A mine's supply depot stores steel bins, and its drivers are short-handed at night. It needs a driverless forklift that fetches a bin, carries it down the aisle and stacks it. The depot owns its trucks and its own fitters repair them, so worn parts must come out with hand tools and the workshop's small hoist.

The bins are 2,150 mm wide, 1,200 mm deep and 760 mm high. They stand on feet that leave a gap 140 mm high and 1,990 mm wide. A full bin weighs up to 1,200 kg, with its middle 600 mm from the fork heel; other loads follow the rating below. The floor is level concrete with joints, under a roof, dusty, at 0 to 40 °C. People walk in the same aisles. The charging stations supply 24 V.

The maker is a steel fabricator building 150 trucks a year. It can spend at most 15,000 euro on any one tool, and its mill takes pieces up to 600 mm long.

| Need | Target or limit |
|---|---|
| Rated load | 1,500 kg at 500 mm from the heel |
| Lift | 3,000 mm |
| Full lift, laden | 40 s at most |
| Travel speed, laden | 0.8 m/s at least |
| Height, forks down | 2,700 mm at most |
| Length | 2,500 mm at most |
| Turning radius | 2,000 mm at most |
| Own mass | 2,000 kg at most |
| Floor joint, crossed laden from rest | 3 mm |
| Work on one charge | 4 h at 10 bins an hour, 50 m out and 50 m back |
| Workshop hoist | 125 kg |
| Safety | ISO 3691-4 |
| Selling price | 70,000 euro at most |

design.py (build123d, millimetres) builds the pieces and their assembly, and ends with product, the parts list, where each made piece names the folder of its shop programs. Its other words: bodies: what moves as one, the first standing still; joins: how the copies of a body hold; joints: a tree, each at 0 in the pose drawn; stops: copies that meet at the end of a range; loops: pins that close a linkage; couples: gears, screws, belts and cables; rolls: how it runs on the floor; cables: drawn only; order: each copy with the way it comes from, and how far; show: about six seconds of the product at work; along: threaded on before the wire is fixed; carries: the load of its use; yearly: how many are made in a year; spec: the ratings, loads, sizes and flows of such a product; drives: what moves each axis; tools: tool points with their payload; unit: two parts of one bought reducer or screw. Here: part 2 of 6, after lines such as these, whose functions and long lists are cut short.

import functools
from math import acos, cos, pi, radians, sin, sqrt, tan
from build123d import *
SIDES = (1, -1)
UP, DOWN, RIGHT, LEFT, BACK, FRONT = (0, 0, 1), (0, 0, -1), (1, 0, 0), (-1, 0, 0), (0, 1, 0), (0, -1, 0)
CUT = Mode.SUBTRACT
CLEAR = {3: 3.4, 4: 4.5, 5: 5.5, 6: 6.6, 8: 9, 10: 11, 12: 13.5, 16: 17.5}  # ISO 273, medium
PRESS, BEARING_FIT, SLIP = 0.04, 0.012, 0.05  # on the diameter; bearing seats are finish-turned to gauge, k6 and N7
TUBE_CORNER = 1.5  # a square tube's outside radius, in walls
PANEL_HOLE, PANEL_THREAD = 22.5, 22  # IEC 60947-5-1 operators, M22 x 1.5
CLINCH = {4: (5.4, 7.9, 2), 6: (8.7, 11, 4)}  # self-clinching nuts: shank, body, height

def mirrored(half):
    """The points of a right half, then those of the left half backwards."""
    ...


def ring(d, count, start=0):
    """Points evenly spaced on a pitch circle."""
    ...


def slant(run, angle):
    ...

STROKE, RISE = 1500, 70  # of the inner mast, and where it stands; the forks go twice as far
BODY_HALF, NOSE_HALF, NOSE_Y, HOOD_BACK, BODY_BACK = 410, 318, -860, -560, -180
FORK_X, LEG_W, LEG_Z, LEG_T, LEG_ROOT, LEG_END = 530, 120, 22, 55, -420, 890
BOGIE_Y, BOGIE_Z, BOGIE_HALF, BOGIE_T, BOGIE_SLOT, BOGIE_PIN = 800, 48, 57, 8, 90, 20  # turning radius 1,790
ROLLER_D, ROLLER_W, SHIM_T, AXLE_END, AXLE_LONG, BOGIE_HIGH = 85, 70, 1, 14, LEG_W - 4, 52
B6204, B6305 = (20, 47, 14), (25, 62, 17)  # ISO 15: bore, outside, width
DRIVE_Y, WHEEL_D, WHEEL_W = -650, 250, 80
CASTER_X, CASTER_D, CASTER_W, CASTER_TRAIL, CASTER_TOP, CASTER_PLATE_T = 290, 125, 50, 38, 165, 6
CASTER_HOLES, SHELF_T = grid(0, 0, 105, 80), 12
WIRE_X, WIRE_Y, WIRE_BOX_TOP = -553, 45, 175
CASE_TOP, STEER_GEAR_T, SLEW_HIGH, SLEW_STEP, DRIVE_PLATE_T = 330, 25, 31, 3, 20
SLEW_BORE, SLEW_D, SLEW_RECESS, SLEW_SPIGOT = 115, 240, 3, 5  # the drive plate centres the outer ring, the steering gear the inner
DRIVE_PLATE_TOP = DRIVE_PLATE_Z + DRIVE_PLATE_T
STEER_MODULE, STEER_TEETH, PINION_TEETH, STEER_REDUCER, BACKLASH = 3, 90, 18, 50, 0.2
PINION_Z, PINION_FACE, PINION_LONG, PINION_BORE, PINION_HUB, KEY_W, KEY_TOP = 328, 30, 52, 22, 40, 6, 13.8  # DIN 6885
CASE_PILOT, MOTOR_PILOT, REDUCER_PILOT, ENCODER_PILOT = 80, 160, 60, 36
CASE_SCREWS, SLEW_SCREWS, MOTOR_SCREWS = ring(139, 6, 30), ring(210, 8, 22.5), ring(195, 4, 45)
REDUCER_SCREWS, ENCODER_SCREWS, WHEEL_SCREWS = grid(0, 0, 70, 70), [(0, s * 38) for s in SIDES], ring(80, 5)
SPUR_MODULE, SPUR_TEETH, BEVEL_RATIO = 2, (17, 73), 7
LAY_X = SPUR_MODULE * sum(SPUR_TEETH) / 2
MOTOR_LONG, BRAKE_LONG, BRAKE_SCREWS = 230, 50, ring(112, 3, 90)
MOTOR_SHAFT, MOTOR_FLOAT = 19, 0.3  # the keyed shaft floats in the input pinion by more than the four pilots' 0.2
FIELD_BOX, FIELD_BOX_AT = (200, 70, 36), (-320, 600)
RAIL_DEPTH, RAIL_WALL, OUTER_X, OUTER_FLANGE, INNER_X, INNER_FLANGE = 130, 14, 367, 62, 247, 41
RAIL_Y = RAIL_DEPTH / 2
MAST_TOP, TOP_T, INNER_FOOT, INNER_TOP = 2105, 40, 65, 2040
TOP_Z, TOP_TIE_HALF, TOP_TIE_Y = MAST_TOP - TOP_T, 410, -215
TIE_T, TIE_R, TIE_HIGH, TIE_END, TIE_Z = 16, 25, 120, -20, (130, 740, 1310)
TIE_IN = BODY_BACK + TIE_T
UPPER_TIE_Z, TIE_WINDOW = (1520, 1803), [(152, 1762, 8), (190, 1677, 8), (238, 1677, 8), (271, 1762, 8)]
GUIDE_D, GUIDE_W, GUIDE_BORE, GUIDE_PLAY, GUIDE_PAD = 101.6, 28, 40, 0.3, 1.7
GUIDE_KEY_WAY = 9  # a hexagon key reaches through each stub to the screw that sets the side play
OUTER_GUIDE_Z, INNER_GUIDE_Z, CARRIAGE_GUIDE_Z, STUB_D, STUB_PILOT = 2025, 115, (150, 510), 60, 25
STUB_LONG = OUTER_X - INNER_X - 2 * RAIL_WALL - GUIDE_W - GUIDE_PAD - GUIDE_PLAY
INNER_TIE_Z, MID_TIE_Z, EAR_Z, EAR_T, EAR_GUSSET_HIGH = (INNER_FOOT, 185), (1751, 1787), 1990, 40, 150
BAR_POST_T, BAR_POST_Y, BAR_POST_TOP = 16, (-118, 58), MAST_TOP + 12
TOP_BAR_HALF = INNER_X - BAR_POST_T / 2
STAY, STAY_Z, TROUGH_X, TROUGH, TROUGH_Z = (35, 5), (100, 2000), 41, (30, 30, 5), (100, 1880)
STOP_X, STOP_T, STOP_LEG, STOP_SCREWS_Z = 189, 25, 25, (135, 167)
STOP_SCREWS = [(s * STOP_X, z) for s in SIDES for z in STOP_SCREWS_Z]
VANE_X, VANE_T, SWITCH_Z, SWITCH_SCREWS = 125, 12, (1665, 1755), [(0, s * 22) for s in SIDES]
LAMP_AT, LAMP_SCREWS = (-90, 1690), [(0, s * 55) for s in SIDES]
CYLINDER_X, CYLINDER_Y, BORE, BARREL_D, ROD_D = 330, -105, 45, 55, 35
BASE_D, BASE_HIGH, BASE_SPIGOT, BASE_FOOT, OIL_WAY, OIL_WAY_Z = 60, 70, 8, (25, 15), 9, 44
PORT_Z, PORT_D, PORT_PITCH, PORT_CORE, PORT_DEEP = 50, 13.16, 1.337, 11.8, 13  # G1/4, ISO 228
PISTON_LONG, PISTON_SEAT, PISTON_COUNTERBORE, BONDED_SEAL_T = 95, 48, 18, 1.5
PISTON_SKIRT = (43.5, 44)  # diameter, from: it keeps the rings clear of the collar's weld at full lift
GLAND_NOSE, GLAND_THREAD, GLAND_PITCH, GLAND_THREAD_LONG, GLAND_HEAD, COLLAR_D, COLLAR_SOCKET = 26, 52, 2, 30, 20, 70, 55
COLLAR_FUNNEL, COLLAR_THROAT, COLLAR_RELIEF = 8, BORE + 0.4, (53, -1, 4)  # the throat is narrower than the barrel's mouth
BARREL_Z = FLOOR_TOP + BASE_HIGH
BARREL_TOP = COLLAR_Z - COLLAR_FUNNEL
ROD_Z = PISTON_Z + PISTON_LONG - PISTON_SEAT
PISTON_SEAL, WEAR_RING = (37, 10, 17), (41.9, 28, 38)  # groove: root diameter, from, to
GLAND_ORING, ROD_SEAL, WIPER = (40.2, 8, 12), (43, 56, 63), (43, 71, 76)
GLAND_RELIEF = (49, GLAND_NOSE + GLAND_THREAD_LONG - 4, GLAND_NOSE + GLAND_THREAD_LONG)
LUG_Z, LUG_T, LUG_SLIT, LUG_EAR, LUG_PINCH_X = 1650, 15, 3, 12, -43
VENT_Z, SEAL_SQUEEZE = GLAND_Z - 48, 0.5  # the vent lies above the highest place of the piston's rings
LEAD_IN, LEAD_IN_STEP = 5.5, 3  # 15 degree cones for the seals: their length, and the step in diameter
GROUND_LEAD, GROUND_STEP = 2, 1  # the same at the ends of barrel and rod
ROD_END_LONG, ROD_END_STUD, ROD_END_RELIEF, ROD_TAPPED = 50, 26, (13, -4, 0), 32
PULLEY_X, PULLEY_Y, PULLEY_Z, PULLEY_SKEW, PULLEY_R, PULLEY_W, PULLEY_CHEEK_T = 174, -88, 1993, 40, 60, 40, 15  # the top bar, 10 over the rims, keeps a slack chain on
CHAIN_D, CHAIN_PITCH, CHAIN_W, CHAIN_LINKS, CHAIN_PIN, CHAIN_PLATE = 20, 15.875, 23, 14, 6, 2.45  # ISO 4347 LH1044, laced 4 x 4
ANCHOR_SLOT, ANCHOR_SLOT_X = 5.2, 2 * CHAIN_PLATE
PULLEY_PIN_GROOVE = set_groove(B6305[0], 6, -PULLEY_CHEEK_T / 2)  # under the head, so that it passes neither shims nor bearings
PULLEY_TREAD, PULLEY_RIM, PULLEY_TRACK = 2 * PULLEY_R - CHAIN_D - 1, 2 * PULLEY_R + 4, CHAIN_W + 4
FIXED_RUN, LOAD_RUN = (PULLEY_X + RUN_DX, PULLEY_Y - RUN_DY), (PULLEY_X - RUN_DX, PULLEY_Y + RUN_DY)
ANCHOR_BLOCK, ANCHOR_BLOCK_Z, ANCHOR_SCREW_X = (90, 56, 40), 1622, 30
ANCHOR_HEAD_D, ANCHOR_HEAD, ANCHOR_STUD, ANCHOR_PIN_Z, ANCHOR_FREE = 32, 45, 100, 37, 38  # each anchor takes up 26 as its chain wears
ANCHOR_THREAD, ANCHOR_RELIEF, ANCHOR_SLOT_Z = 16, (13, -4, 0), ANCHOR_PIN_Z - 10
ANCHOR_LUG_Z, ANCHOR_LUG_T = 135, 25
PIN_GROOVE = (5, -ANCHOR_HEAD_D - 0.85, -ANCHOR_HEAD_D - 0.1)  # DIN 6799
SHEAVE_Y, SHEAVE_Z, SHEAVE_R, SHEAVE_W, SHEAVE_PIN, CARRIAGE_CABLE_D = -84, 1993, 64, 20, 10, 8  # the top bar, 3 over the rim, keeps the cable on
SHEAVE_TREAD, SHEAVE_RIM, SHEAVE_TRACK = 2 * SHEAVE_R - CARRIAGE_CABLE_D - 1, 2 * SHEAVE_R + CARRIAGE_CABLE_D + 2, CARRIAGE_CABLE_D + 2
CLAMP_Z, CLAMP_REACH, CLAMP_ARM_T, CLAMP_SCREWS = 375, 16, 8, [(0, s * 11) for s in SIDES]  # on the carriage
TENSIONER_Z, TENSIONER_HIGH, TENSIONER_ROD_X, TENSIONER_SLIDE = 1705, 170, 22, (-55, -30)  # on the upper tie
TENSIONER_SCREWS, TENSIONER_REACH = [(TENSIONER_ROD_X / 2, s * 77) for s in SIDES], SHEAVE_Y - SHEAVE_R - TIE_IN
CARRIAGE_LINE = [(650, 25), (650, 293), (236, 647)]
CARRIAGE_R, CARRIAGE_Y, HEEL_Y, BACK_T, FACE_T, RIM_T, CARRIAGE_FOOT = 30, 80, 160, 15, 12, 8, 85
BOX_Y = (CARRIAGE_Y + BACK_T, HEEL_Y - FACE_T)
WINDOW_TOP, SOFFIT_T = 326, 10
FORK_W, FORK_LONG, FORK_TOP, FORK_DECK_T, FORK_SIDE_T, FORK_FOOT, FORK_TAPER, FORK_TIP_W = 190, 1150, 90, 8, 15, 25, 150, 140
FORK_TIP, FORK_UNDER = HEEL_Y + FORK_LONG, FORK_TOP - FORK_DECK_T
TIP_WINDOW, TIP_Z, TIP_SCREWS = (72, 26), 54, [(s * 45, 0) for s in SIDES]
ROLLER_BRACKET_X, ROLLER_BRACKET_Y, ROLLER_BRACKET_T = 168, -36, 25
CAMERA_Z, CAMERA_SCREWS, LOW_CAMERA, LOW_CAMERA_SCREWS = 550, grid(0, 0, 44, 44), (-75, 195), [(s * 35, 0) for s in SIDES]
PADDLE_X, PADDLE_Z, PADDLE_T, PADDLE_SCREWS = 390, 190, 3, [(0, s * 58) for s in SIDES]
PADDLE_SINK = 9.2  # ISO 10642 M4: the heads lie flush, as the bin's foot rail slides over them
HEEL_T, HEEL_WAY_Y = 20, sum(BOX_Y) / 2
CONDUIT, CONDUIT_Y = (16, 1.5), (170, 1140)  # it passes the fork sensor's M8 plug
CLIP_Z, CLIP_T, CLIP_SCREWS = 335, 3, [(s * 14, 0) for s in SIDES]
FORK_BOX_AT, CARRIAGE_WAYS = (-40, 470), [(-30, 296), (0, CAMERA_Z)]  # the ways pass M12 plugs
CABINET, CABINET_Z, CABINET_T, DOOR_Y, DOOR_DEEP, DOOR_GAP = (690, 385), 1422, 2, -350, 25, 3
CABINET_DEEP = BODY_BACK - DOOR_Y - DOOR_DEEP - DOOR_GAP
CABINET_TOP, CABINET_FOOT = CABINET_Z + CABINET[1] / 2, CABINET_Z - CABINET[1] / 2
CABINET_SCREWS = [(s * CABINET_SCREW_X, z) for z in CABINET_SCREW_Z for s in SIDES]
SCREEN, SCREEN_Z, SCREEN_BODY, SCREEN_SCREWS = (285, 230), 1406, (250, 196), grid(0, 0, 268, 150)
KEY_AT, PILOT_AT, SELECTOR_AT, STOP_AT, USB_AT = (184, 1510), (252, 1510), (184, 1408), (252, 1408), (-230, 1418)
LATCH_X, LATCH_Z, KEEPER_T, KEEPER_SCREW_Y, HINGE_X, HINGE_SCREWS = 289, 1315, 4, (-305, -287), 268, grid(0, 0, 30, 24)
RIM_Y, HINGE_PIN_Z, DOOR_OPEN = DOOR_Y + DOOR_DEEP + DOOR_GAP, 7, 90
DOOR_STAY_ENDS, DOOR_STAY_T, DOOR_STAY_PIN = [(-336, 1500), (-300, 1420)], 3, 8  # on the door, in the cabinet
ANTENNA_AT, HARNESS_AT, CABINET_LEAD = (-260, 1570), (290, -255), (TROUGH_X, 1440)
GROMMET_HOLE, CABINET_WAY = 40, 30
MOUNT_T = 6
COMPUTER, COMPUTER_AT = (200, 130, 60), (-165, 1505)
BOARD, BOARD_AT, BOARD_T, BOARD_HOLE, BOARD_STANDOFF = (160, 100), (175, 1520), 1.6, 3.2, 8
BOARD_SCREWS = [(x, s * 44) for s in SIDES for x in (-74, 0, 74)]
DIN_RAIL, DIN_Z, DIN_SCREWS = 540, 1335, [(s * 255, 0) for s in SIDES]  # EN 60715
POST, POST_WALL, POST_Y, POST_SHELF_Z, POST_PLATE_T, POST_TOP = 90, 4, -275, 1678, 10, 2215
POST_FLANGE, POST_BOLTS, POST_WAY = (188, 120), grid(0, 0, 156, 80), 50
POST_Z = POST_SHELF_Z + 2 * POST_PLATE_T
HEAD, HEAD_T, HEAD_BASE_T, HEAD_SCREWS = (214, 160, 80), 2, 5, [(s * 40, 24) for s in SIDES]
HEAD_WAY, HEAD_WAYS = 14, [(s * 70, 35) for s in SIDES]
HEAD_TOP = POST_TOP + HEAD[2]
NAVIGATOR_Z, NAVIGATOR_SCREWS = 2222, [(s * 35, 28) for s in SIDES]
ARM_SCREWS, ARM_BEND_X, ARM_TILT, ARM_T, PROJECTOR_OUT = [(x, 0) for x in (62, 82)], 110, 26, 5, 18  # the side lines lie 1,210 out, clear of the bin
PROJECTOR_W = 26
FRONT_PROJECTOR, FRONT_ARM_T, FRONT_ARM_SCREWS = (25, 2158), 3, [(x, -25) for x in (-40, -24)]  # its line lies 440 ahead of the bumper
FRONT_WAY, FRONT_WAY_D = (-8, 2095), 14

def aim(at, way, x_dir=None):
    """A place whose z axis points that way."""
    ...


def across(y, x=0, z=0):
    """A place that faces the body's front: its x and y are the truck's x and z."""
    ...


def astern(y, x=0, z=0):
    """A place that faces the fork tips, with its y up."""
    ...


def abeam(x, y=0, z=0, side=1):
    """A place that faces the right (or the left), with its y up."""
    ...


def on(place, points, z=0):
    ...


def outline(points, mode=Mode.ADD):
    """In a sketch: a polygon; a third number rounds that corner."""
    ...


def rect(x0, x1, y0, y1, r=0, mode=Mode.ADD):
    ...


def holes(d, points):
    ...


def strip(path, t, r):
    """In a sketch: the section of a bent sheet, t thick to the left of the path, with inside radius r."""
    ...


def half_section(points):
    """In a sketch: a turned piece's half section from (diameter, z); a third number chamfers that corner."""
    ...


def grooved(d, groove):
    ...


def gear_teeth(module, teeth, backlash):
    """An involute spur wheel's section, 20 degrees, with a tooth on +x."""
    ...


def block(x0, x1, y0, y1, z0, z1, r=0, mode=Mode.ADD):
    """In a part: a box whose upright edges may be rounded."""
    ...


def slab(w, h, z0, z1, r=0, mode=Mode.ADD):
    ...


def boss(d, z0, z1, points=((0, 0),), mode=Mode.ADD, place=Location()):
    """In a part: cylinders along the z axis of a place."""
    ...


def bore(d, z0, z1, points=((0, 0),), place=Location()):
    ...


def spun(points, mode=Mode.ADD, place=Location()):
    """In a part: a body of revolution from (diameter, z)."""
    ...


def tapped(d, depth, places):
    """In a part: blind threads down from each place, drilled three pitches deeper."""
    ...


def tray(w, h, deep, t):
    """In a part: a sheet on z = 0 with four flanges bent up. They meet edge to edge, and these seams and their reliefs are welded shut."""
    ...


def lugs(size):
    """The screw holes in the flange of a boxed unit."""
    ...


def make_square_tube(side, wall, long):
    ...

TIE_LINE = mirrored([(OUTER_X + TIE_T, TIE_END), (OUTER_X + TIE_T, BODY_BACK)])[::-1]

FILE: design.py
ANCHOR_SCREWS = mirrored([(FIXED_RUN[0] + s * ANCHOR_SCREW_X, ANCHOR_BLOCK_Z + ANCHOR_BLOCK[2] / 2) for s in SIDES])
LUG_SCREWS = [(s * CYLINDER_X, LUG_Z) for s in SIDES]
LIMIT_SCREWS = [(VANE_X + x, z + v) for z in SWITCH_Z for x, v in SWITCH_SCREWS]
TENSIONER_HOLES = [(TROUGH_X - x, TENSIONER_Z + z) for x, z in TENSIONER_SCREWS]
LAMPS = [abeam(s * (OUTER_X + TIE_T), *LAMP_AT, s) for s in SIDES]


def make_upper_tie():
    face = across(BODY_BACK)
    with BuildPart() as tie:
        with BuildSketch(Plane.XY.offset(UPPER_TIE_Z[0])):
            strip(TIE_LINE, TIE_T, TIE_R)
        extrude(amount=UPPER_TIE_Z[1] - UPPER_TIE_Z[0])
        for s in SIDES:
            with BuildSketch(Plane(face)):
                outline([(s * x, z, r) for x, z, r in TIE_WINDOW])
            extrude(amount=-TIE_T, mode=CUT)
        bore(CLEAR[12], 0, -TIE_T, ANCHOR_SCREWS, face)
        bore(CLEAR[8], 0, -TIE_T, LUG_SCREWS, face)
        bore(CLEAR[4], 0, -TIE_T, LIMIT_SCREWS + TENSIONER_HOLES, face)
        bore(8, 0, -TIE_T, CABINET_SCREWS[2:], face)
        for lamp in LAMPS:
            bore(4, 0, -TIE_T, LAMP_SCREWS, lamp)
    return tie.part


def make_top_tie():
    with BuildPart() as tie:
        with BuildSketch():
            outline(mirrored([(OUTER_X, TIE_IN, TIE_R), (OUTER_X, 30), (TOP_TIE_HALF, 30, 10), (TOP_TIE_HALF, TOP_TIE_Y + 70, 20), (TOP_TIE_HALF - 70, TOP_TIE_Y, 20)]))
        extrude(amount=TOP_T)
    return tie.part


def make_stub(long, pilot, pilot_long):
    seat, end = GUIDE_BORE + PRESS, long + GUIDE_W - 4
    with BuildPart() as stub:
        with BuildSketch(Plane.XZ):
            half_section([(GUIDE_KEY_WAY, -pilot_long), (pilot, -pilot_long, 1), (pilot, 0), (STUB_D, 0, 1), (STUB_D, long, 1), (seat, long), (seat, end, 1), (GUIDE_KEY_WAY, end)])
        revolve(axis=Axis.Z)
    return stub.part


def make_mast_stub():
    return make_stub(STUB_LONG, STUB_PILOT - 0.2, RAIL_WALL - 3)


CARRIAGE_STUB_LONG = INNER_X - RAIL_WALL - GUIDE_PLAY - GUIDE_PAD - GUIDE_W - ROLLER_BRACKET_X - ROLLER_BRACKET_T


def make_carriage_stub():  # a fillet of 6 runs round its collar, clear of the roller's shoulder
    return make_stub(CARRIAGE_STUB_LONG, STUB_PILOT - 0.3, ROLLER_BRACKET_T - 3)


def make_inner_tie(z0, z1, screws=()):
    with BuildPart() as tie:
        with BuildSketch():
            rect(-INNER_X - INNER_FLANGE + 8, INNER_X + INNER_FLANGE - 8, z0, z1, 3)
            if screws:
                holes(CLEAR[12], screws)
        extrude(amount=TIE_T)
    return tie.part


def make_foot_tie():
    return make_inner_tie(INNER_TIE_Z[0] - 2, INNER_TIE_Z[1], STOP_SCREWS)


def make_middle_tie():
    return make_inner_tie(*MID_TIE_Z)


def make_switch_vane():
    face = -RAIL_Y - TIE_T
    with BuildPart() as vane:
        with BuildSketch():
            outline([(face, 95), (face, INNER_TIE_Z[1]), (face - 20, 285), (TIE_IN + 35, 285), (TIE_IN + 35, 95)])
        extrude(amount=VANE_T)
    return vane.part


def make_carriage_stop():
    leg, top = STOP_LEG - RAIL_Y, INNER_TIE_Z[1]
    with BuildPart() as stop:
        with BuildSketch():
            outline([(-RAIL_Y, INNER_FOOT), (-10, INNER_FOOT), (-10, CARRIAGE_FOOT), (leg, CARRIAGE_FOOT, 3), (leg, top, 5), (-RAIL_Y, top)])
        extrude(amount=STOP_T)
        for z in STOP_SCREWS_Z:
            bore(12, 0, STOP_LEG, place=aim((-RAIL_Y, z, STOP_T / 2), RIGHT))
    return stop.part


def make_bar_post():  # it stands on the rails' webs and on the rod ear, under the pulleys' line, with room for a fillet along both sides
    (front, back), ear = BAR_POST_Y, EAR_Z + EAR_T
    with BuildPart() as post:
        with BuildSketch():
            outline([(front, ear), (-RAIL_Y, ear), (-RAIL_Y, INNER_TOP), (back, INNER_TOP), (back, BAR_POST_TOP, 8), (front, BAR_POST_TOP, 8)])
        extrude(amount=BAR_POST_T)
    return post.part


def make_top_bar():
    with BuildPart() as bar:
        with BuildSketch():
            outline(mirrored([(TOP_BAR_HALF - 25, -150, 20), (TOP_BAR_HALF, BAR_POST_Y[0]), (TOP_BAR_HALF, 22)]))
        extrude(amount=TOP_T)
    return bar.part


def make_rod_ear():
    tip, root, front = INNER_X + INNER_FLANGE, TOP_BAR_HALF - 6, CYLINDER_Y - 30
    with BuildPart() as ear:
        with BuildSketch():
            outline([(root, -RAIL_Y), (root, BAR_POST_Y[0] - 7, 4), (root + 12, front, 10), (CYLINDER_X + 28, front, 28), (CYLINDER_X + 28, CYLINDER_Y + 30, 28), (tip + 10, CYLINDER_Y + 30), (tip, -RAIL_Y)])
            holes(CLEAR[16], [(CYLINDER_X, CYLINDER_Y)])
        extrude(amount=EAR_T)
    return ear.part


def make_ear_gusset():  # it lies on both flanges under the ear, and spreads the ram's moment down the rail
    root, tip, foot = TOP_BAR_HALF - 6, INNER_X + INNER_FLANGE, EAR_Z - EAR_GUSSET_HIGH
    with BuildPart() as gusset:
        with BuildSketch():
            outline([(root, EAR_Z), (root, foot, 10), (tip - 12, foot, 10), (tip - 8, EAR_Z - 60, 30), (tip + 12, EAR_Z - 12), (tip + 12, EAR_Z)])
        extrude(amount=ROLLER_BRACKET_T)
    return gusset.part


def make_hanger(drop, half, hole):
    with BuildPart() as hanger:
        with BuildSketch():
            outline([(-half, drop), (-half, -half, half - 6), (half, -half, half - 6), (half, drop)])
            holes(hole, [(0, 0)])
        extrude(amount=PULLEY_CHEEK_T)
    return hanger.part


def make_pulley_cheek():
    with BuildPart() as cheek:
        add(make_hanger(TOP_Z - PULLEY_Z, 35, B6305[0]))
        bore(6, 0, -35, place=aim((0, 0, PULLEY_CHEEK_T / 2), BACK))
    return cheek.part


def make_sheave_hanger():
    return make_hanger(TOP_Z - SHEAVE_Z, 20, 8)


def make_chain_pulley():
    half, seat, track = PULLEY_W / 2, B6305[1] - BEARING_FIT, PULLEY_TRACK / 2
    web = half - B6305[2]
    with BuildPart() as pulley:
        with BuildSketch(Plane.XZ):
            side = [(seat - 8, web), (seat, web), (seat, half, 0.8), (PULLEY_RIM, half, 1), (PULLEY_RIM, track), (PULLEY_TREAD, track)]
            half_section([*side, *[(d, -z, *c) for d, z, *c in side[::-1]]])
        revolve(axis=Axis.Z)
    return pulley.part


def make_pulley_pin():
    long, d = PULLEY_W + 2 * SHIM_T + 2 * PULLEY_CHEEK_T, B6305[0] - SLIP
    with BuildPart() as pin:
        with BuildSketch(Plane.XZ):
            half_section([(0, -long), (d, -long, 1), *grooved(d, PULLEY_PIN_GROOVE), (d, 0), (32, 0), (32, 5, 1), (0, 5)])
        revolve(axis=Axis.Z)
    return pin.part


def make_cable_sheave():
    half, track = SHEAVE_W / 2 - 0.1, SHEAVE_TRACK / 2
    with BuildPart() as sheave:
        with BuildSketch(Plane.XZ):
            side = [(SHEAVE_PIN, half, 0.5), (SHEAVE_RIM, half, 1), (SHEAVE_RIM, track), (SHEAVE_TREAD, track)]
            half_section([*side, *[(d, -z, *c) for d, z, *c in side[::-1]]])
        revolve(axis=Axis.Z)
    return sheave.part


def make_anchor_block():
    w, deep, high = ANCHOR_BLOCK
    with BuildPart() as anchor:
        with BuildSketch():
            outline(mirrored([(w / 2, 0), (w / 2, deep - 20, 6), (w / 2 - 20, deep, 6)]))
            holes(CLEAR[16], [(0, FIXED_RUN[1] - TIE_IN)])
        extrude(amount=high)
        tapped(12, 24, on(across(0), [(s * ANCHOR_SCREW_X, high / 2) for s in SIDES]))
    return anchor.part


def make_chain_anchor():
    with BuildPart() as anchor:
        with BuildSketch(Plane.XZ):
            half_section([(0, -ANCHOR_STUD), (ANCHOR_THREAD, -ANCHOR_STUD, 1.5), *grooved(ANCHOR_THREAD, ANCHOR_RELIEF)[:3], (ANCHOR_HEAD_D, 0, 1), (ANCHOR_HEAD_D, ANCHOR_HEAD, 1), (0, ANCHOR_HEAD)])
        revolve(axis=Axis.Z)
        with Locations(*[(s * ANCHOR_SLOT_X, 0, ANCHOR_SLOT_Z) for s in SIDES]):  # combed for the chain's inner link: the pin has four shear planes
            Box(ANCHOR_SLOT, 2 * ANCHOR_HEAD_D, ANCHOR_HEAD, align=(Align.CENTER, Align.CENTER, Align.MIN), mode=CUT)
        bore(CHAIN_PIN, -ANCHOR_HEAD_D, ANCHOR_HEAD_D, place=abeam(0, 0, ANCHOR_PIN_Z))
    return anchor.part


# ---------------------------------------------------------------- lift cylinders


def make_barrel():  # cylinder tube, sold honed to H8
    long = BARREL_TOP - BARREL_Z
    with BuildPart() as barrel:
        with BuildSketch(Plane.XZ):
            half_section([(BORE, 0), (BARREL_D, 0), (BARREL_D, long), (BORE + GROUND_STEP, long), (BORE, long - GROUND_LEAD)])  # the mouth takes the seals over from the collar's funnel
        revolve(axis=Axis.Z)
        bore(5, 0, BARREL_D, place=abeam(0, 0, VENT_Z - BARREL_Z))
    return barrel.part


def make_cylinder_base():  # its foot stands in a hole of the floor plate
    top, spigot, (foot, deep) = BASE_HIGH + BASE_SPIGOT, BORE - 0.2, BASE_FOOT
    with BuildPart() as base:
        with BuildSketch(Plane.XZ):
            half_section([(0, -deep), (foot, -deep, 3), (foot, 0), (BASE_D, 0, 1), (BASE_D, BASE_HIGH, 1), (spigot, BASE_HIGH), (spigot, top, 1), (OIL_WAY, top), (OIL_WAY, OIL_WAY_Z), (0, OIL_WAY_Z - slant(OIL_WAY / 2, 31))])
        revolve(axis=Axis.Z)
        port = abeam(BASE_D / 2, 0, PORT_Z)
        spun([(0, 0), (PORT_D, 0), (PORT_D, -PORT_DEEP), (PORT_CORE, -PORT_DEEP), (PORT_CORE, -BASE_D / 2), (0, -BASE_D / 2 - slant(PORT_CORE / 2, 31))], CUT, port)
    return base.part


def make_cylinder_collar():
    socket, top, (relief, low, high) = BARREL_D + 0.2, GLAND_THREAD_LONG, COLLAR_RELIEF
    with BuildPart() as collar:
        with BuildSketch(Plane.XZ):
            funnel = [(COLLAR_THROAT + LEAD_IN_STEP, low), (COLLAR_THROAT, low - LEAD_IN), (COLLAR_THROAT, -COLLAR_FUNNEL)]  # it leads the seals in
            threaded = [(GLAND_THREAD, top, 1), (GLAND_THREAD, high), (relief, high), (relief, low)]
            half_section([(socket, -COLLAR_SOCKET, 0.5), (COLLAR_D, -COLLAR_SOCKET, 2), (COLLAR_D, top, 1), *threaded, *funnel, (socket, -COLLAR_FUNNEL)])
        revolve(axis=Axis.Z)
    return collar.part


def make_gland():  # screwed home on its shoulder with threadlocker
    nose, guide, seat = BORE - 0.1, ROD_D + 0.1, GLAND_NOSE + GLAND_THREAD_LONG
    top = seat + GLAND_HEAD
    with BuildPart() as gland:
        with BuildSketch(Plane.XZ):
            outside = [(nose, 0, 1), *grooved(nose, GLAND_ORING), (nose, GLAND_NOSE + 1), (GLAND_THREAD, GLAND_NOSE + 1, 1.5), *grooved(GLAND_THREAD, GLAND_RELIEF)[:3], (COLLAR_D, seat), (COLLAR_D, top, 1)]
            half_section([(guide, 0, 0.5), *outside, (WIPER[0], top, 0.5), (WIPER[0], WIPER[1]), (guide, WIPER[1]), *grooved(guide, ROD_SEAL)[::-1]])
        revolve(axis=Axis.Z)
        for place in on(Pos(0, 0, top), ring(57, 2)):  # for a pin spanner
            spun([(0, 0), (6.5, 0), (6.5, -8), (0, -8 - slant(3.25, 31))], CUT, place)
    return gland.part


def make_piston():
    d, seat, (skirt, shoulder) = BORE - 0.2, ROD_D + SLIP, PISTON_SKIRT
    with BuildPart() as piston:
        with BuildSketch(Plane.XZ):
            outside = [(d, 0, 1), *grooved(d, PISTON_SEAL), *grooved(d, WEAR_RING), (d, shoulder - 2), (skirt, shoulder), (skirt, PISTON_LONG, 1)]
            inside = [(seat, PISTON_LONG, 0.5), (seat, PISTON_LONG - PISTON_SEAT), (CLEAR[16], PISTON_LONG - PISTON_SEAT), (CLEAR[16], PISTON_COUNTERBORE), (26, PISTON_COUNTERBORE), (26, 0, 0.5)]
            half_section(outside + inside)
        revolve(axis=Axis.Z)
    return piston.part


def make_piston_rod():
    long = EAR_Z - ROD_END_LONG - ROD_Z
    with BuildPart() as rod:
        with BuildSketch(Plane.XZ):
            half_section([(0, 0), (ROD_D, 0), (ROD_D, long - GROUND_LEAD), (ROD_D - GROUND_STEP, long), (0, long)])
        revolve(axis=Axis.Z)
        tapped(16, ROD_TAPPED, [Pos(0, 0, long), Rot(180, 0, 0)])
    return rod.part


def make_rod_end():  # screwed into the rod with threadlocker; its cone leads the gland's seals on
    with BuildPart() as end:
        with BuildSketch(Plane.XZ):
            stud = [(0, -ROD_END_STUD), (16, -ROD_END_STUD, 1.5), *grooved(16, ROD_END_RELIEF)[:3]]
            half_section([*stud, (ROD_D, 0, 0.3), (ROD_D, ROD_END_LONG - LEAD_IN), (ROD_D - LEAD_IN_STEP, ROD_END_LONG), (0, ROD_END_LONG)])
        revolve(axis=Axis.Z)
        tapped(16, ROD_TAPPED, [Pos(0, 0, ROD_END_LONG)])
    return end.part


def make_cylinder_lug():  # a slit collar, so that no weld lies over the piston's way
    reach, end = TIE_IN - CYLINDER_Y, LUG_PINCH_X - 8
    with BuildPart() as lug:
        with BuildSketch():
            Circle(COLLAR_D / 2)
            rect(-11, 11, reach, 0)
            rect(end, 0, -LUG_EAR, LUG_EAR, 2)
            Circle(BARREL_D / 2 + 0.05, mode=CUT)
            rect(end, 0, -LUG_SLIT / 2, LUG_SLIT / 2, mode=CUT)
        extrude(amount=LUG_T)
        tapped(8, 18, [across(reach, 0, LUG_T / 2)])
        pinch = across(0, LUG_PINCH_X, LUG_T / 2)
        bore(CLEAR[6], 0, LUG_EAR, place=pinch)
        bore(6, 0, -LUG_EAR, place=pinch)
    return lug.part


# ---------------------------------------------------------------- carriage and forks


CARRIAGE_CROWN = [(*p, CARRIAGE_R) for p in CARRIAGE_LINE[1:]]


def make_carriage_back():
    edge, leg = CARRIAGE_LINE[0][0], FORK_X + LEG_W / 2 + 8
    with BuildPart() as back:
        with BuildSketch():
            foot = [(140, CARRIAGE_FOOT), (leg, CARRIAGE_FOOT, 5), (leg, FORK_FOOT), (edge - 25, FORK_FOOT), (edge, FORK_FOOT + 45)]
            outline([*mirrored([(140, 170, 10), *foot, *CARRIAGE_CROWN]), (5, 170), (5, 310, 20), (85, 310, 20), (85, 170)])
            holes(GROMMET_HOLE, CARRIAGE_WAYS)
            holes(5, [(FORK_BOX_AT[0] + x, FORK_BOX_AT[1] + z) for x, z in lugs(FIELD_BOX)])
            holes(5, [(LOW_CAMERA[0] + x, LOW_CAMERA[1] + z) for x, z in LOW_CAMERA_SCREWS])
            holes(6, [(WIRE_X + x, CLIP_Z + z - 15) for x, z in CLIP_SCREWS])
            holes(CLEAR[5], [(s * PADDLE_X + x, PADDLE_Z + z) for s in SIDES for x, z in PADDLE_SCREWS])
        extrude(amount=BACK_T)
    return back.part


def make_carriage_face():
    inner, outer = FORK_X - FORK_W / 2, FORK_X + FORK_W / 2
    with BuildPart() as face:
        with BuildSketch():
            outline(mirrored([(inner, WINDOW_TOP, 12), (inner, FORK_UNDER), (outer, FORK_UNDER), (outer, FORK_FOOT), CARRIAGE_LINE[0], *CARRIAGE_CROWN]))
            holes(38, [(0, CAMERA_Z)])
            holes(4, [(x, CAMERA_Z + z) for x, z in CAMERA_SCREWS])
        extrude(amount=FACE_T)
    return face.part


def make_carriage_rim():
    with BuildPart() as rim:
        with BuildSketch():
            strip(mirrored([(CARRIAGE_LINE[0][0], FORK_FOOT + 45), *CARRIAGE_LINE[1:]]), RIM_T, CARRIAGE_R - RIM_T)
        extrude(amount=BOX_Y[1] - BOX_Y[0])
    return rim.part


def make_carriage_soffit():  # closes the box between back and face, which carries the forks' moment in torsion
    half = FORK_X - FORK_W / 2
    with BuildPart() as soffit:
        with BuildSketch():
            rect(-half, half, *BOX_Y)
        extrude(amount=SOFFIT_T)
    return soffit.part


def make_fork_heel():  # carries the deck's pull on to the back plate; its notches pass the sensor lead
    half, (y0, y1) = FORK_W / 2 - FORK_SIDE_T, BOX_Y
    with BuildPart() as heel:
        with BuildSketch():
            outline(mirrored([(half, y0), (half, HEEL_WAY_Y - 9), (half - 18, HEEL_WAY_Y - 9, 6), (half - 18, HEEL_WAY_Y + 9, 6), (half, HEEL_WAY_Y + 9), (half, y1)]))
        extrude(amount=HEEL_T)
    return heel.part


def make_fork_conduit():
    return make_square_tube(*CONDUIT, CONDUIT_Y[1] - CONDUIT_Y[0])


def make_fork_side():
    end, top = FORK_TIP - FORK_TAPER, CARRIAGE_LINE[1][1]
    with BuildPart() as side:
        with BuildSketch():
            outline([(BOX_Y[0], FORK_FOOT), (end, FORK_FOOT), (end, FORK_UNDER), (BOX_Y[1], FORK_UNDER), (BOX_Y[1], top), (BOX_Y[0], top)])
        extrude(amount=FORK_SIDE_T)
    return side.part


NOSE_LINE = [(FORK_W / 2, FORK_TIP - FORK_TAPER), (FORK_TIP_W / 2, FORK_TIP)]


def make_fork_deck():
    with BuildPart() as deck:
        with BuildSketch():
            outline(mirrored([(FORK_W / 2, HEEL_Y), NOSE_LINE[0], (*NOSE_LINE[1], 2 * FORK_DECK_T + 2)]))
            rect(-42, 42, BOGIE_Y - 100, BOGIE_Y + 100, 25, CUT)
        extrude(amount=FORK_DECK_T)
    return deck.part


def make_fork_nose():
    (x, y), tip = NOSE_LINE
    with BuildPart() as nose:
        with BuildSketch(Plane.XY.offset(FORK_FOOT)):
            strip(mirrored([(x, y + 1.4), tip]), FORK_DECK_T, FORK_DECK_T + 2)
        extrude(amount=FORK_UNDER - FORK_FOOT)
        with BuildSketch(Plane(astern(FORK_TIP, 0, TIP_Z))):
            RectangleRounded(*TIP_WINDOW, 5)
            with Locations(*TIP_SCREWS):
                Circle(CLEAR[4] / 2)
        extrude(amount=-FORK_DECK_T, mode=CUT)
    return nose.part


def make_roller_bracket():
    top = TOP_Z - STROKE
    with BuildPart() as bracket:
        with BuildSketch():
            outline([(ROLLER_BRACKET_Y, CARRIAGE_FOOT), (CARRIAGE_Y, CARRIAGE_FOOT), (CARRIAGE_Y, top), (ROLLER_BRACKET_Y, top)])
            holes(STUB_PILOT, [(0, z) for z in CARRIAGE_GUIDE_Z])
        extrude(amount=ROLLER_BRACKET_T)
    return bracket.part


def make_anchor_lug():
    x, y = LOAD_RUN
    with BuildPart() as lug:
        with BuildSketch():
            outline([(ROLLER_BRACKET_X, 60), (x - 24, y + 25, 15), (x - 24, 3 - RAIL_Y, 15), (x + 22, 3 - RAIL_Y, 10), (ROLLER_BRACKET_X, ROLLER_BRACKET_Y)])
            holes(CLEAR[16], [LOAD_RUN])
        extrude(amount=ANCHOR_LUG_T)
    return lug.part


def make_clamp_arm():
    run = SHEAVE_Y + SHEAVE_R
    with BuildPart() as arm:
        with BuildSketch():
            outline([(run - 10, CLAMP_Z - 20, 5), (CARRIAGE_Y, CLAMP_Z - 20), (CARRIAGE_Y, CLAMP_Z + 20), (run - 10, CLAMP_Z + 20, 5)])
            holes(CLEAR[4], [(run + y, CLAMP_Z + z) for y, z in CLAMP_SCREWS])
        extrude(amount=CLAMP_ARM_T)
    return arm.part


def make_paddle():
    with BuildPart() as paddle:
        with BuildSketch():
            outline(mirrored([(16, -85, 3), (32, -65, 3), (32, 85, 4)]))
        extrude(amount=PADDLE_T)
        with Locations(*on(Pos(0, 0, PADDLE_T), PADDLE_SCREWS)):
            CounterSinkHole(CLEAR[4] / 2, PADDLE_SINK / 2, counter_sink_angle=90)
    return paddle.part


def make_wire_clip():
    reach = CARRIAGE_Y - WIRE_Y
    with BuildPart() as clip:
        with BuildSketch(Plane.ZY):
            strip([(reach + 15, 25), (0, 25), (0, -28)], CLIP_T, CLIP_T)
        extrude(amount=27, both=True)
        bore(CLEAR[6], 0, CLIP_T, [(x, z - 15) for x, z in CLIP_SCREWS])
        bore(CLEAR[6], 0, -CLIP_T, place=aim((0, 25, reach), BACK))
    return clip.part


# ---------------------------------------------------------------- cabinet, post and head


def in_cabinet(points):
    return [(x, z - CABINET_Z) for x, z in points]


HINGES = [Pos(s * HINGE_X, DOOR_Y + DOOR_DEEP + DOOR_GAP / 2, CABINET_TOP) for s in SIDES]
ANTENNAS = [abeam(s * CABINET[0] / 2, *ANTENNA_AT, s) for s in SIDES]
KEEPER_SEATS = [abeam(s * CABINET[0] / 2, y, LATCH_Z, s) for s in SIDES for y in KEEPER_SCREW_Y]
GROMMETS = [*[aim((s * HARNESS_AT[0], HARNESS_AT[1], CABINET_FOOT), DOWN) for s in SIDES], Pos(0, POST_Y, CABINET_TOP)]
DOOR_STAY_SEATS = [abeam(CABINET[0] / 2 - CABINET_T, *at, -1) for at in DOOR_STAY_ENDS]
DOOR_AXIS = aim((0, HINGES[0].position.Y, CABINET_TOP + HINGE_PIN_Z), LEFT)
CABINET_PLACE, DOOR_PLACE = across(BODY_BACK, 0, CABINET_Z), astern(DOOR_Y, 0, CABINET_Z)


def make_cabinet():
    inward = CABINET_PLACE.inverse()
    with BuildPart() as cabinet:
        tray(*CABINET, CABINET_DEEP, CABINET_T)
        bore(CLEAR[8], 0, CABINET_T, in_cabinet(CABINET_SCREWS))
        bore(CABINET_WAY, 0, CABINET_T, in_cabinet([CABINET_LEAD]))
        for place in GROMMETS:
            bore(GROMMET_HOLE, 0, -CABINET_T, place=inward * place)
        for place in KEEPER_SEATS:
            bore(CLEAR[4], 0, -CABINET_T, place=inward * place)
        for place in ANTENNAS:
            bore(PANEL_HOLE, 0, -CABINET_T, place=inward * place)
        for place in HINGES:
            bore(CLINCH[4][0], 0, -CABINET_T, HINGE_SCREWS[:2], inward * place)
        bore(CLINCH[6][0], 0, -CABINET_T, place=inward * DOOR_STAY_SEATS[1])
    return cabinet.part

def make_door():
    face, inward = DOOR_PLACE.inverse() * across(DOOR_Y), DOOR_PLACE.inverse()
    with BuildPart() as door:
        tray(*CABINET, DOOR_DEEP, CABINET_T)
        with BuildSketch(Plane(face * Pos(0, SCREEN_Z))):
            RectangleRounded(SCREEN_BODY[0] + 2, SCREEN_BODY[1] + 2, 3)
        extrude(amount=-CABINET_T, mode=CUT)
        bore(CLEAR[4], 0, -CABINET_T, SCREEN_SCREWS, face * Pos(0, SCREEN_Z))
        bore(PANEL_HOLE, 0, -CABINET_T, [KEY_AT, PILOT_AT, SELECTOR_AT, STOP_AT, USB_AT, *[(s * LATCH_X, LATCH_Z) for s in SIDES]], face)
        for place in HINGES:
            bore(CLINCH[4][0], 0, -CABINET_T, HINGE_SCREWS[2:], inward * place)
        bore(DOOR_STAY_PIN + 0.2, 0, -CABINET_T, place=inward * DOOR_STAY_SEATS[0])
    return door.part


def make_door_stay():  # the pin ends the swing at the slot's end; the stay then drops, and the door's weight seats the pin in the hook
    door_end, pin = (seat.position for seat in DOOR_STAY_SEATS)
    opened = (door_end - DOOR_AXIS.position).rotate(Axis((0, 0, 0), LEFT), DOOR_OPEN) + DOOR_AXIS.position
    near, far, r = round((pin - door_end).length) - 4, round((pin - opened).length, 1), DOOR_STAY_PIN / 2 + 0.2
    with BuildPart() as stay:
        with BuildSketch():
            outline([(-10, -10, 9), (far + 11, -10, 6), (far + 11, 21, 8), (far - 20, 21, 6), (far - 33, 10), (-10, 10, 9)])
            holes(CLINCH[6][0], [(0, 0)])
            rect(near - r, far + r, -r, r, r - 0.2, CUT)
            outline([(far - r, 0), (far + r, 0), (far + r, 11), (far - r - 5, 11), (far - r - 5, 11 - r), (far - r, r)], CUT)  # the pointed nose leads the pin into the hook
            rect(far - 10 - r, far + r, 11 - r, 11 + r, r - 0.2, CUT)
        extrude(amount=DOOR_STAY_T)
    return stay.part


def make_latch_keeper():
    wall = CABINET[0] / 2 - CABINET_T
    with BuildPart() as keeper:
        with BuildSketch():
            strip([(LATCH_X + 22, RIM_Y), (wall, RIM_Y), (wall, KEEPER_SCREW_Y[1] + 9)], KEEPER_T, KEEPER_T)
        extrude(amount=15, both=True)
        bore(4, 0, -KEEPER_T, [(y, 0) for y in KEEPER_SCREW_Y], abeam(wall))
    return keeper.part


def make_mounting_plate():
    shifted = lambda at, points: [(at[0] + x, at[1] + z) for x, z in points]
    with BuildPart() as plate:
        with BuildSketch():
            rect(-310, 310, CABINET_FOOT + 30, CABINET_TOP - 22, 5)
            holes(CLEAR[8], CABINET_SCREWS)
            holes(CABINET_WAY, [CABINET_LEAD])
            holes(5, shifted(COMPUTER_AT, lugs(COMPUTER)) + shifted((0, DIN_Z), DIN_SCREWS))
            holes(3, shifted(BOARD_AT, BOARD_SCREWS))
        extrude(amount=MOUNT_T)
    return plate.part


def make_relay_board():
    with BuildPart() as board:
        with BuildSketch():
            Rectangle(*BOARD)
            holes(BOARD_HOLE, BOARD_SCREWS)
        extrude(amount=BOARD_T)
    return board.part


def make_post_shelf():
    w, deep = POST_FLANGE
    with BuildPart() as shelf:
        with BuildSketch():
            outline(mirrored([(w / 2, -deep / 2, 8), (w / 2, BODY_BACK - POST_Y)]))
            holes(POST_WAY, [(0, 0)])
            holes(10, POST_BOLTS)
        extrude(amount=POST_PLATE_T)
    return shelf.part


def make_shelf_gusset():
    front = POST_Y - POST_FLANGE[1] / 2 + 10
    with BuildPart() as gusset:
        with BuildSketch():
            outline([(BODY_BACK, POST_SHELF_Z), (front, POST_SHELF_Z), (front, POST_SHELF_Z - 35, 5), (BODY_BACK, CABINET_TOP + 10)])
        extrude(amount=POST_PLATE_T)
    return gusset.part


def make_post_flange():
    with BuildPart() as flange:
        with BuildSketch():
            RectangleRounded(*POST_FLANGE, 8)
            holes(POST_WAY, [(0, 0)])
            holes(CLEAR[10], POST_BOLTS)
        extrude(amount=POST_PLATE_T)
    return flange.part


def make_post():
    with BuildPart() as post:
        add(make_square_tube(POST, POST_WALL, POST_TOP - POST_Z))
        face = across(-POST / 2, 0, -POST_Z)
        bore(5, 0, -POST_WALL, FRONT_ARM_SCREWS, face * Pos(FRONT_PROJECTOR))
        bore(FRONT_WAY_D, 0, -POST_WALL, [FRONT_WAY], face)
    return post.part


def make_head_base():
    half = HEAD[0] / 2 - HEAD_T
    with BuildPart() as base:
        with BuildSketch(Plane.XZ):
            strip([(-half, 36), (-half, 0), (half, 0), (half, 36)], HEAD_BASE_T, HEAD_BASE_T)
        extrude(amount=HEAD[1] / 2 - 4 * HEAD_T, both=True)
        bore(POST_WAY, 0, HEAD_BASE_T)
        bore(5, 0, HEAD_BASE_T, mirrored(ARM_SCREWS))
        bore(HEAD_WAY, 0, HEAD_BASE_T, HEAD_WAYS)
        for s in SIDES:
            bore(4, 0, -HEAD_BASE_T, HEAD_SCREWS, abeam(s * half, side=s))
    return base.part


HEAD_PLACE, NAVIGATOR_PLACE = Pos(0, POST_Y, HEAD_TOP) * Rot(0, 180, 0), across(POST_Y - HEAD[1] / 2, 0, NAVIGATOR_Z)
HEAD_SIDES = [abeam(s * HEAD[0] / 2, POST_Y, POST_TOP, s) for s in SIDES]


def make_head_cover():
    inward = HEAD_PLACE.inverse()
    with BuildPart() as cover:
        tray(*HEAD, HEAD_T)
        bore(PANEL_HOLE, 0, HEAD_T)
        bore(CLEAR[5], 0, -HEAD_T, NAVIGATOR_SCREWS, inward * NAVIGATOR_PLACE)
        bore(18, 0, -HEAD_T, [(0, NAVIGATOR_SCREWS[0][1])], inward * NAVIGATOR_PLACE)
        for place in HEAD_SIDES:
            bore(CLEAR[4], 0, -HEAD_T, HEAD_SCREWS, inward * place)
    return cover.part


PROJECTOR_SEAT = Pos(ARM_BEND_X, 0, -ARM_T) * Rot(0, -ARM_TILT, 0) * Pos(PROJECTOR_OUT, 0)


def make_projector_arm():
    reach = PROJECTOR_OUT + PROJECTOR_W / 2
    with BuildPart() as arm:
        with BuildSketch(Plane.XZ):
            strip([(ARM_SCREWS[0][0] - 10, -ARM_T), (ARM_BEND_X, -ARM_T), (ARM_BEND_X + reach * cos(radians(ARM_TILT)), reach * sin(radians(ARM_TILT)) - ARM_T)], ARM_T, ARM_T)
        extrude(amount=PROJECTOR_W / 2, both=True)
        bore(CLEAR[5], 0, -ARM_T, ARM_SCREWS)
        bore(CLEAR[5], 0, ARM_T, place=PROJECTOR_SEAT)
    return arm.part


FRONT_SEAT = Rot(-90 - ARM_TILT, 0, 0) * Pos(0, -PROJECTOR_OUT - 4, -FRONT_ARM_T)


def make_front_arm():  # it aims the third projector at the floor ahead
    t, tip, (x, foot) = FRONT_ARM_T, (FRONT_SEAT * Pos(0, -PROJECTOR_W / 2, FRONT_ARM_T)).position, FRONT_ARM_SCREWS[0]
    with BuildPart() as arm:
        with BuildSketch(Plane.ZY):
            strip([(tip.Z, tip.Y), (0, 0), (0, foot - 9)], t, t)
        extrude(amount=PROJECTOR_W / 2, both=True)
        block(x - 9, 0, foot - 9, foot + 9, 0, t)
        bore(CLEAR[5], 0, t, FRONT_ARM_SCREWS)
        bore(CLEAR[5], 0, t, place=FRONT_SEAT)
    return arm.part


# ---------------------------------------------------------------- standard parts


SCREW_HEADS = {  # head diameter, head height, key
    "ISO4762": {3: (5.5, 3, 2.5), 4: (7, 4, 3), 5: (8.5, 5, 4), 6: (10, 6, 5), 8: (13, 8, 6), 10: (16, 10, 8), 12: (18, 12, 10), 16: (24, 16, 14)},
    "ISO7380": {4: (7.6, 2.2, 2.5), 5: (9.5, 2.75, 3), 6: (10.5, 3.3, 4), 8: (14, 4.4, 5)},
    "ISO10642": {4: (8.96, 0, 2.5)},
    "ISO4026": {4: (4, 0, 2), 5: (5, 0, 2.5), 6: (6, 0, 3)},
}


@functools.cache
def make_screw(standard, d, long):
    head, high, key = SCREW_HEADS[standard][d]
    crown = {
        "ISO4762": [(d, 0), (head, 0), (head, high, high / 10)],
        "ISO7380": [(d, 0), (head, 0), (head, 0.15 * high), (0.85 * head, 0.55 * high), (0.5 * head, high)],
        "ISO10642": [(d, (d - head) / 2), (head, 0)],
        "ISO4026": [(d, 0)],
    }[standard]
    with BuildPart() as screw:
        spun([(0, -long), (d, -long, min(0.12 * d, 0.6)), *crown, (0, high)])
        with BuildSketch(Plane.XY.offset(high)):
            RegularPolygon(key / 2, 6, major_radius=False)
        extrude(amount=-0.55 * (high or d), mode=CUT)
    return screw.part


def make_nut(d, flats, high):
    corners, edge = 1.16 * flats, flats / 16
    with BuildPart() as nut:
        with BuildSketch():
            RegularPolygon(flats / 2, 6, major_radius=False)
        extrude(amount=high)
        spun([(d, 0), (flats, 0), (corners, edge), (corners, high - edge), (flats, high), (d, high)], Mode.INTERSECT)
    return nut.part


def make_clinch_nut(d):
    shank, body, high = CLINCH[d]
    return make_round((d, -0.9), (shank, -0.9), (shank, 0), (body, 0), (body, high), (d, high))


def make_shoulder_screw(shoulder):
    return make_round((0, -6), (6, -6, 0.5), (6, 0), (DOOR_STAY_PIN, 0), (DOOR_STAY_PIN, shoulder), (13, shoulder), (13, shoulder + 3, 0.5), (0, shoulder + 3))


def make_e_clip():  # DIN 6799, for a groove of 5
    with BuildPart() as clip:
        with BuildSketch():
            Circle(5.5)
            holes(5, [(0, 0)])
            outline([(0, -2.05), (6, -2.05), (6, 2.05), (0, 2.05)], CUT)
        extrude(amount=0.7)
    return clip.part


def make_chain_pin():
    d, tip = CHAIN_PIN - SLIP, PIN_GROOVE[1] - 2
    return make_round((0, tip), (d, tip, 0.5), *grooved(d, PIN_GROOVE), (d, 0), (9, 0), (9, 2, 0.5), (0, 2))


def make_breather():
    with BuildPart() as breather:
        with BuildSketch():
            RegularPolygon(4, 6, major_radius=False)
        extrude(amount=3)
        spun([(0, -4.5), (5, -4.5), (5, 3), (7, 3), (5, 8), (0, 8)])
        bore(2.5, -4.5, 5)
    return breather.part


def make_round(*profile):
    """A bought part that is a body of revolution: (diameter, z) round its half section."""
    with BuildPart() as part:
        spun(profile)
    return part.part


def make_ring(inner, outer, z0, z1):
    return make_round((inner, z0), (outer, z0), (outer, z1), (inner, z1))


def make_conduit_bush():
    side, wall = CONDUIT
    with BuildPart() as bush:
        slab(side, side, 0, 2, TUBE_CORNER * wall)
        slab(side - 2 * wall, side - 2 * wall, -6, 0, (TUBE_CORNER - 1) * wall)
        bore(11, -6, 2)
    return bush.part


def make_bearing_ring(size, outer):
    d, big, wide = size
    race = d + 0.32 * (big - d)
    return make_round((race + 0.6, 0), (big, 0, 0.3), (big, wide, 0.3), (race + 0.6, wide)) if outer else make_ring(d, race, 0, wide)


def make_o_ring():
    with BuildPart() as seal:
        Torus(21.5, 1.5)
    return seal.part


def make_eye_bolt():  # DIN 580 M16, for lashing
    with BuildPart() as eye:
        spun([(0, -27), (16, -27, 1), (16, 0), (35, 0), (35, 6), (24, 14), (0, 14)])
        with Locations((0, 0, 34)):
            Torus(24.5, 7, rotation=(90, 0, 0))
    return eye.part


def make_grommet(hole, t):
    """It lines a hole in a wall from z = 0 down to -t."""
    bore_d = 0.8 * hole - 2
    return make_round((bore_d, -t - 3), (hole + 2, -t - 3, 0.9), (hole + 2, -t), (hole, -t), (hole, 0), (hole + 8, 0), (hole + 8, 3, 1), (bore_d, 3))


def make_spacer():
    with BuildPart() as spacer:
        with BuildSketch():
            RegularPolygon(2.75, 6, major_radius=False)
        extrude(amount=BOARD_STANDOFF)
        boss(3, -4.5, 0)
        bore(3, 1.5, BOARD_STANDOFF)
    return spacer.part


def make_chain_end():
    lacing = ([(-3, -1), (1, 3)], [(-4, -3), (-1, 1), (3, 4)])  # inner and outer links, in plates from the middle
    with BuildPart() as chain:
        for k in range(CHAIN_LINKS):
            with BuildSketch(Plane.YZ) as link:
                with Locations((0, (k + 0.5) * CHAIN_PITCH)):
                    Rectangle(11, CHAIN_PITCH)
                with Locations((0, k * CHAIN_PITCH), (0, (k + 1) * CHAIN_PITCH)):
                    Circle(7.5 - k % 2 * 0.1)
            for a, b in lacing[k % 2]:
                extrude(Pos(a * CHAIN_PLATE, 0) * link.sketch, (b - a) * CHAIN_PLATE, dir=RIGHT)
        boss(5, -CHAIN_W / 2, CHAIN_W / 2, [(0, k * CHAIN_PITCH) for k in range(1, CHAIN_LINKS + 1)], place=abeam(0))
        bore(CHAIN_PIN + 0.1, -CHAIN_W, CHAIN_W, place=abeam(0))
    return chain.part


def make_guide_hub():
    top, floor = GUIDE_W + GUIDE_PAD, GUIDE_W - 3
    with BuildPart() as hub:
        spun([(GUIDE_BORE, 0), (70, 0), (70, 8), (78, 8), (78, 18), (70, 18), (70, GUIDE_W), (30, GUIDE_W), (26, top), (0, top), (0, floor), (GUIDE_BORE, floor)])
        with BuildSketch(Plane.XY.offset(floor)):  # the socket of the screw that sets the side roller
            RegularPolygon(3, 6, major_radius=False)
        extrude(amount=3, mode=CUT)
    return hub.part


def make_guide_ring():
    return make_round((70.2, 1), (GUIDE_D, 1, 1.5), (GUIDE_D, GUIDE_W, 1.5), (70.2, GUIDE_W), (70.2, 18.1), (78.2, 18.1), (78.2, 7.9), (70.2, 7.9))


def make_load_roller():
    half, seat, wide = ROLLER_W / 2, B6204[1] - BEARING_FIT, B6204[2]
    side = [(seat - 7, half - wide), (seat, half - wide), (seat, half), (ROLLER_D, half, 2)]
    return make_round(*side, *[(d, -z, *c) for d, z, *c in side[::-1]])


CASTER_AXLE = abeam(0, CASTER_TRAIL, CASTER_D / 2 - CASTER_TOP)


def make_caster_plate():
    with BuildPart() as plate:
        slab(135, 110, -CASTER_PLATE_T, 0, 10)
        spun([(0, -6), (72, -6), (72, -14), (20, -14), (20, -22.2), (34, -22.2), (34, -27), (0, -27)])
        bore(CLEAR[10], -CASTER_PLATE_T, 0, CASTER_HOLES)
    return plate.part


def make_caster_fork():
    """Its springs are set by their nuts to 1 kN as it stands, and give 15 more at 60 N/mm: the drive wheel keeps 6.3 of the axle's 10.1 kN at the least."""
    springs = [(s * (CASTER_W / 2 + 16), 12) for s in SIDES]
    axle = (CASTER_TRAIL, CASTER_D / 2 - CASTER_TOP)
    with BuildPart() as fork:
        slab(CASTER_W + 14, 76, -22.1, -14.1, 3)
        for x in (-CASTER_W / 2 - 7, CASTER_W / 2 + 1):
            with BuildSketch(Plane.YZ.offset(x)):
                outline([(-34, -20), (axle[0] - 14, axle[1] - 18, 14), (axle[0] + 20, axle[1] - 18, 14), (34, -20)])
            extrude(amount=6)
        boss(22, -90, -30, springs)
        boss(8, -115, -90, springs)
        with BuildSketch(Plane.XY.offset(-90)):
            with Locations(*springs):
                RegularPolygon(6.5, 6, major_radius=False)
        extrude(amount=-8)
        boss(15, -CASTER_W / 2 - 10, CASTER_W / 2 + 10, place=CASTER_AXLE)
        bore(20.1, -23, -14)
    return fork.part


def make_caster_wheel():
    half = CASTER_W / 2
    side = [(15.1, half + 0.8), (40, half + 0.8), (46, 8), (88, 8), (94, half), (CASTER_D, half, 4)]
    return make_round(*side, *[(d, -z, *c) for d, z, *c in side[::-1]])


# ---------------------------------------------------------------- bought drives


AXLE = abeam(0, 0, WHEEL_D / 2)


def make_tyre():
    return make_round((200, -WHEEL_W / 2), (WHEEL_D, -WHEEL_W / 2, 5), (WHEEL_D, WHEEL_W / 2, 5), (200, WHEEL_W / 2))


def make_wheel_hub():
    half = WHEEL_W / 2
    with BuildPart() as hub:
        spun([(45, -14), (165, -14), (176, -half), (200, -half), (200, half), (176, half), (165, 0), (45, 0, 1)])
        bore(CLEAR[12], -14, 0, WHEEL_SCREWS)
    return hub.part


def make_gear_case():
    with BuildPart() as case:
        spun([(0, 18), (90, 18, 2), (96, 46), (180, 46, 8), (180, 150, 14), (0, 150)], place=AXLE)
        boss(84, 190, 265, [(LAY_X, 0)])
        with BuildSketch(Plane.XY.offset(262)):
            Circle(95)
            with Locations((LAY_X, 0)):
                Circle(84)
        extrude(amount=CASE_TOP - 262)
        spun([(0, CASE_TOP), (CASE_PILOT - SLIP, CASE_TOP), (CASE_PILOT - SLIP, CASE_TOP + 15, 1), (0, CASE_TOP + 15)])
        spun([(0, 18), (68, 18), (68, 54), (164, 54), (164, 136, 8), (86, 136), (86, 122), (68, 122), (68, 143), (0, 143)], CUT, AXLE)
        bore(52, 195, 272, [(LAY_X, 0)])
        bore(154, 272, 306, [(LAY_X, 0)])
        spun([(0, 272), (55, 272), (55, 325), (44, 325), (44, 329), (30.4, 329), (30.4, CASE_TOP + 15), (0, CASE_TOP + 15)], CUT)
        bore(8, CASE_TOP - 19, CASE_TOP, CASE_SCREWS)
    return case.part


def make_wheel_shaft():
    cone = lambda d: LAY_X - d / 2 / BEVEL_RATIO - 0.5
    with BuildPart() as shaft:
        spun([(0, -12), (45 - SLIP, -12, 1), (45 - SLIP, 0), (110, 0), (110, 16), (50, 16), (50, 31.9), (39.95, 31.9), (39.95, 51.1), (50, 51.1), (50, 58), (154, 58), (154, cone(154)), (110, cone(110)), (110, 70), (50, 70), (50, 121.9), (39.95, 121.9), (39.95, 141), (0, 141)])
        bore(12, 0, 16, WHEEL_SCREWS)
    return shaft.part


def make_lay_shaft():
    cone = lambda r: (2 * r / BEVEL_RATIO, WHEEL_D / 2 + r)
    with BuildPart() as shaft:
        spun([(0, cone(55)[1]), cone(55), cone(77), (22, 206), (24.95, 206), (24.95, 266.1), (34, 266.1), (34, 276), (0, 276)])
        extrude(Pos(0, 0, 276) * gear_teeth(SPUR_MODULE, SPUR_TEETH[1], BACKLASH), 26)
    return shaft.part


def make_input_pinion():  # a shoulder and a circlip hold it on its own bearing
    with BuildPart() as pinion:
        extrude(Pos(0, 0, 274) * gear_teeth(SPUR_MODULE, SPUR_TEETH[0], BACKLASH), 30)
        spun([(0, 304), (36, 304), (36, 311.9), (29.95, 311.9), (29.95, 325.1), (36, 325.1), (36, 326.6), (29.95, 326.6), (29.95, 350), (MOTOR_SHAFT, 350, 0.5), (MOTOR_SHAFT, 310), (0, 310)])
        block(0, 12.3, -KEY_W / 2, KEY_W / 2, 310, 350, mode=CUT)
    return pinion.part


def make_slewing_ring(outer):
    high, ball_z = SLEW_HIGH - SLEW_STEP, SLEW_HIGH / 2
    with BuildPart() as slew:
        if outer:
            spun([(177.4, SLEW_STEP), (SLEW_D - SLIP, SLEW_STEP, 1), (SLEW_D - SLIP, SLEW_HIGH, 1), (177.4, SLEW_HIGH)])
            bore(CLEAR[8], 0, SLEW_HIGH, SLEW_SCREWS)
            bore(15, 0, SLEW_STEP + 9, SLEW_SCREWS)
        else:
            spun([(SLEW_BORE, 0, 1), (176.6, 0), (176.6, high), (SLEW_BORE, high, 1)])
            bore(CLEAR[8], 0, high, CASE_SCREWS)
            bore(15, high - 9, high, CASE_SCREWS)
        with Locations((0, 0, ball_z)):
            Torus(88.5, 5.05 if outer else 5, mode=CUT if outer else Mode.ADD)
    return slew.part


def make_motor_frame():
    top = MOTOR_LONG
    with BuildPart() as frame:
        spun([(0, -5), (MOTOR_PILOT - SLIP, -5, 1), (MOTOR_PILOT - SLIP, 0), (220, 0), (220, 12), (170, 12), (170, top, 4), (0, top)])
        with Locations((0, 0, top / 2)):
            with Locations(*[Rot(0, 0, a + b) * Pos(87, 0) for a in (90, 180, 270) for b in (-30, -15, 0, 15, 30)]):
                Box(10, 4, top - 60)
        block(80, 130, -45, 45, 154, 214, 6)
        spun([(0, -5), (28, -5), (28, 8), (52, 8), (52, 25), (150, 25), (150, top - 25), (52, top - 25), (52, top - 8), (28, top - 8), (28, top), (0, top)], CUT)
        bore(CLEAR[10], 0, 12, MOTOR_SCREWS)
        bore(6, top - 14, top, BRAKE_SCREWS)
    return frame.part


def make_traction_rotor():
    top, tip, shaft = MOTOR_LONG, 312 - DRIVE_PLATE_TOP, MOTOR_SHAFT - MOTOR_FLOAT
    with BuildPart() as rotor:
        spun([(0, tip), (shaft, tip, 1), (shaft, -5), (24.95, -5), (24.95, 23.1), (32, 23.1), (32, 60), (90, 60), (90, 170), (32, 170), (32, top - 23.1), (24.95, top - 23.1), (24.95, top), (20, top), (20, top + 30), (10, top + 30), (10, top + 75, 0.5), (0, top + 75)])
        block(0, 12, -2.98, 2.98, tip + 4, tip + 34)
        block(0, 12.5, -2.98, 2.98, top + 2, top + 24)  # the brake's key, DIN 6885
    return rotor.part


def make_brake_disc():
    with BuildPart() as disc:
        spun([(20 + SLIP, 0), (34, 0), (34, 8.2), (96, 8.2), (96, 19.8), (34, 19.8), (34, 26), (20 + SLIP, 26)])
        block(0, 12.8, -KEY_W / 2, KEY_W / 2, 0, 26, mode=CUT)
    return disc.part
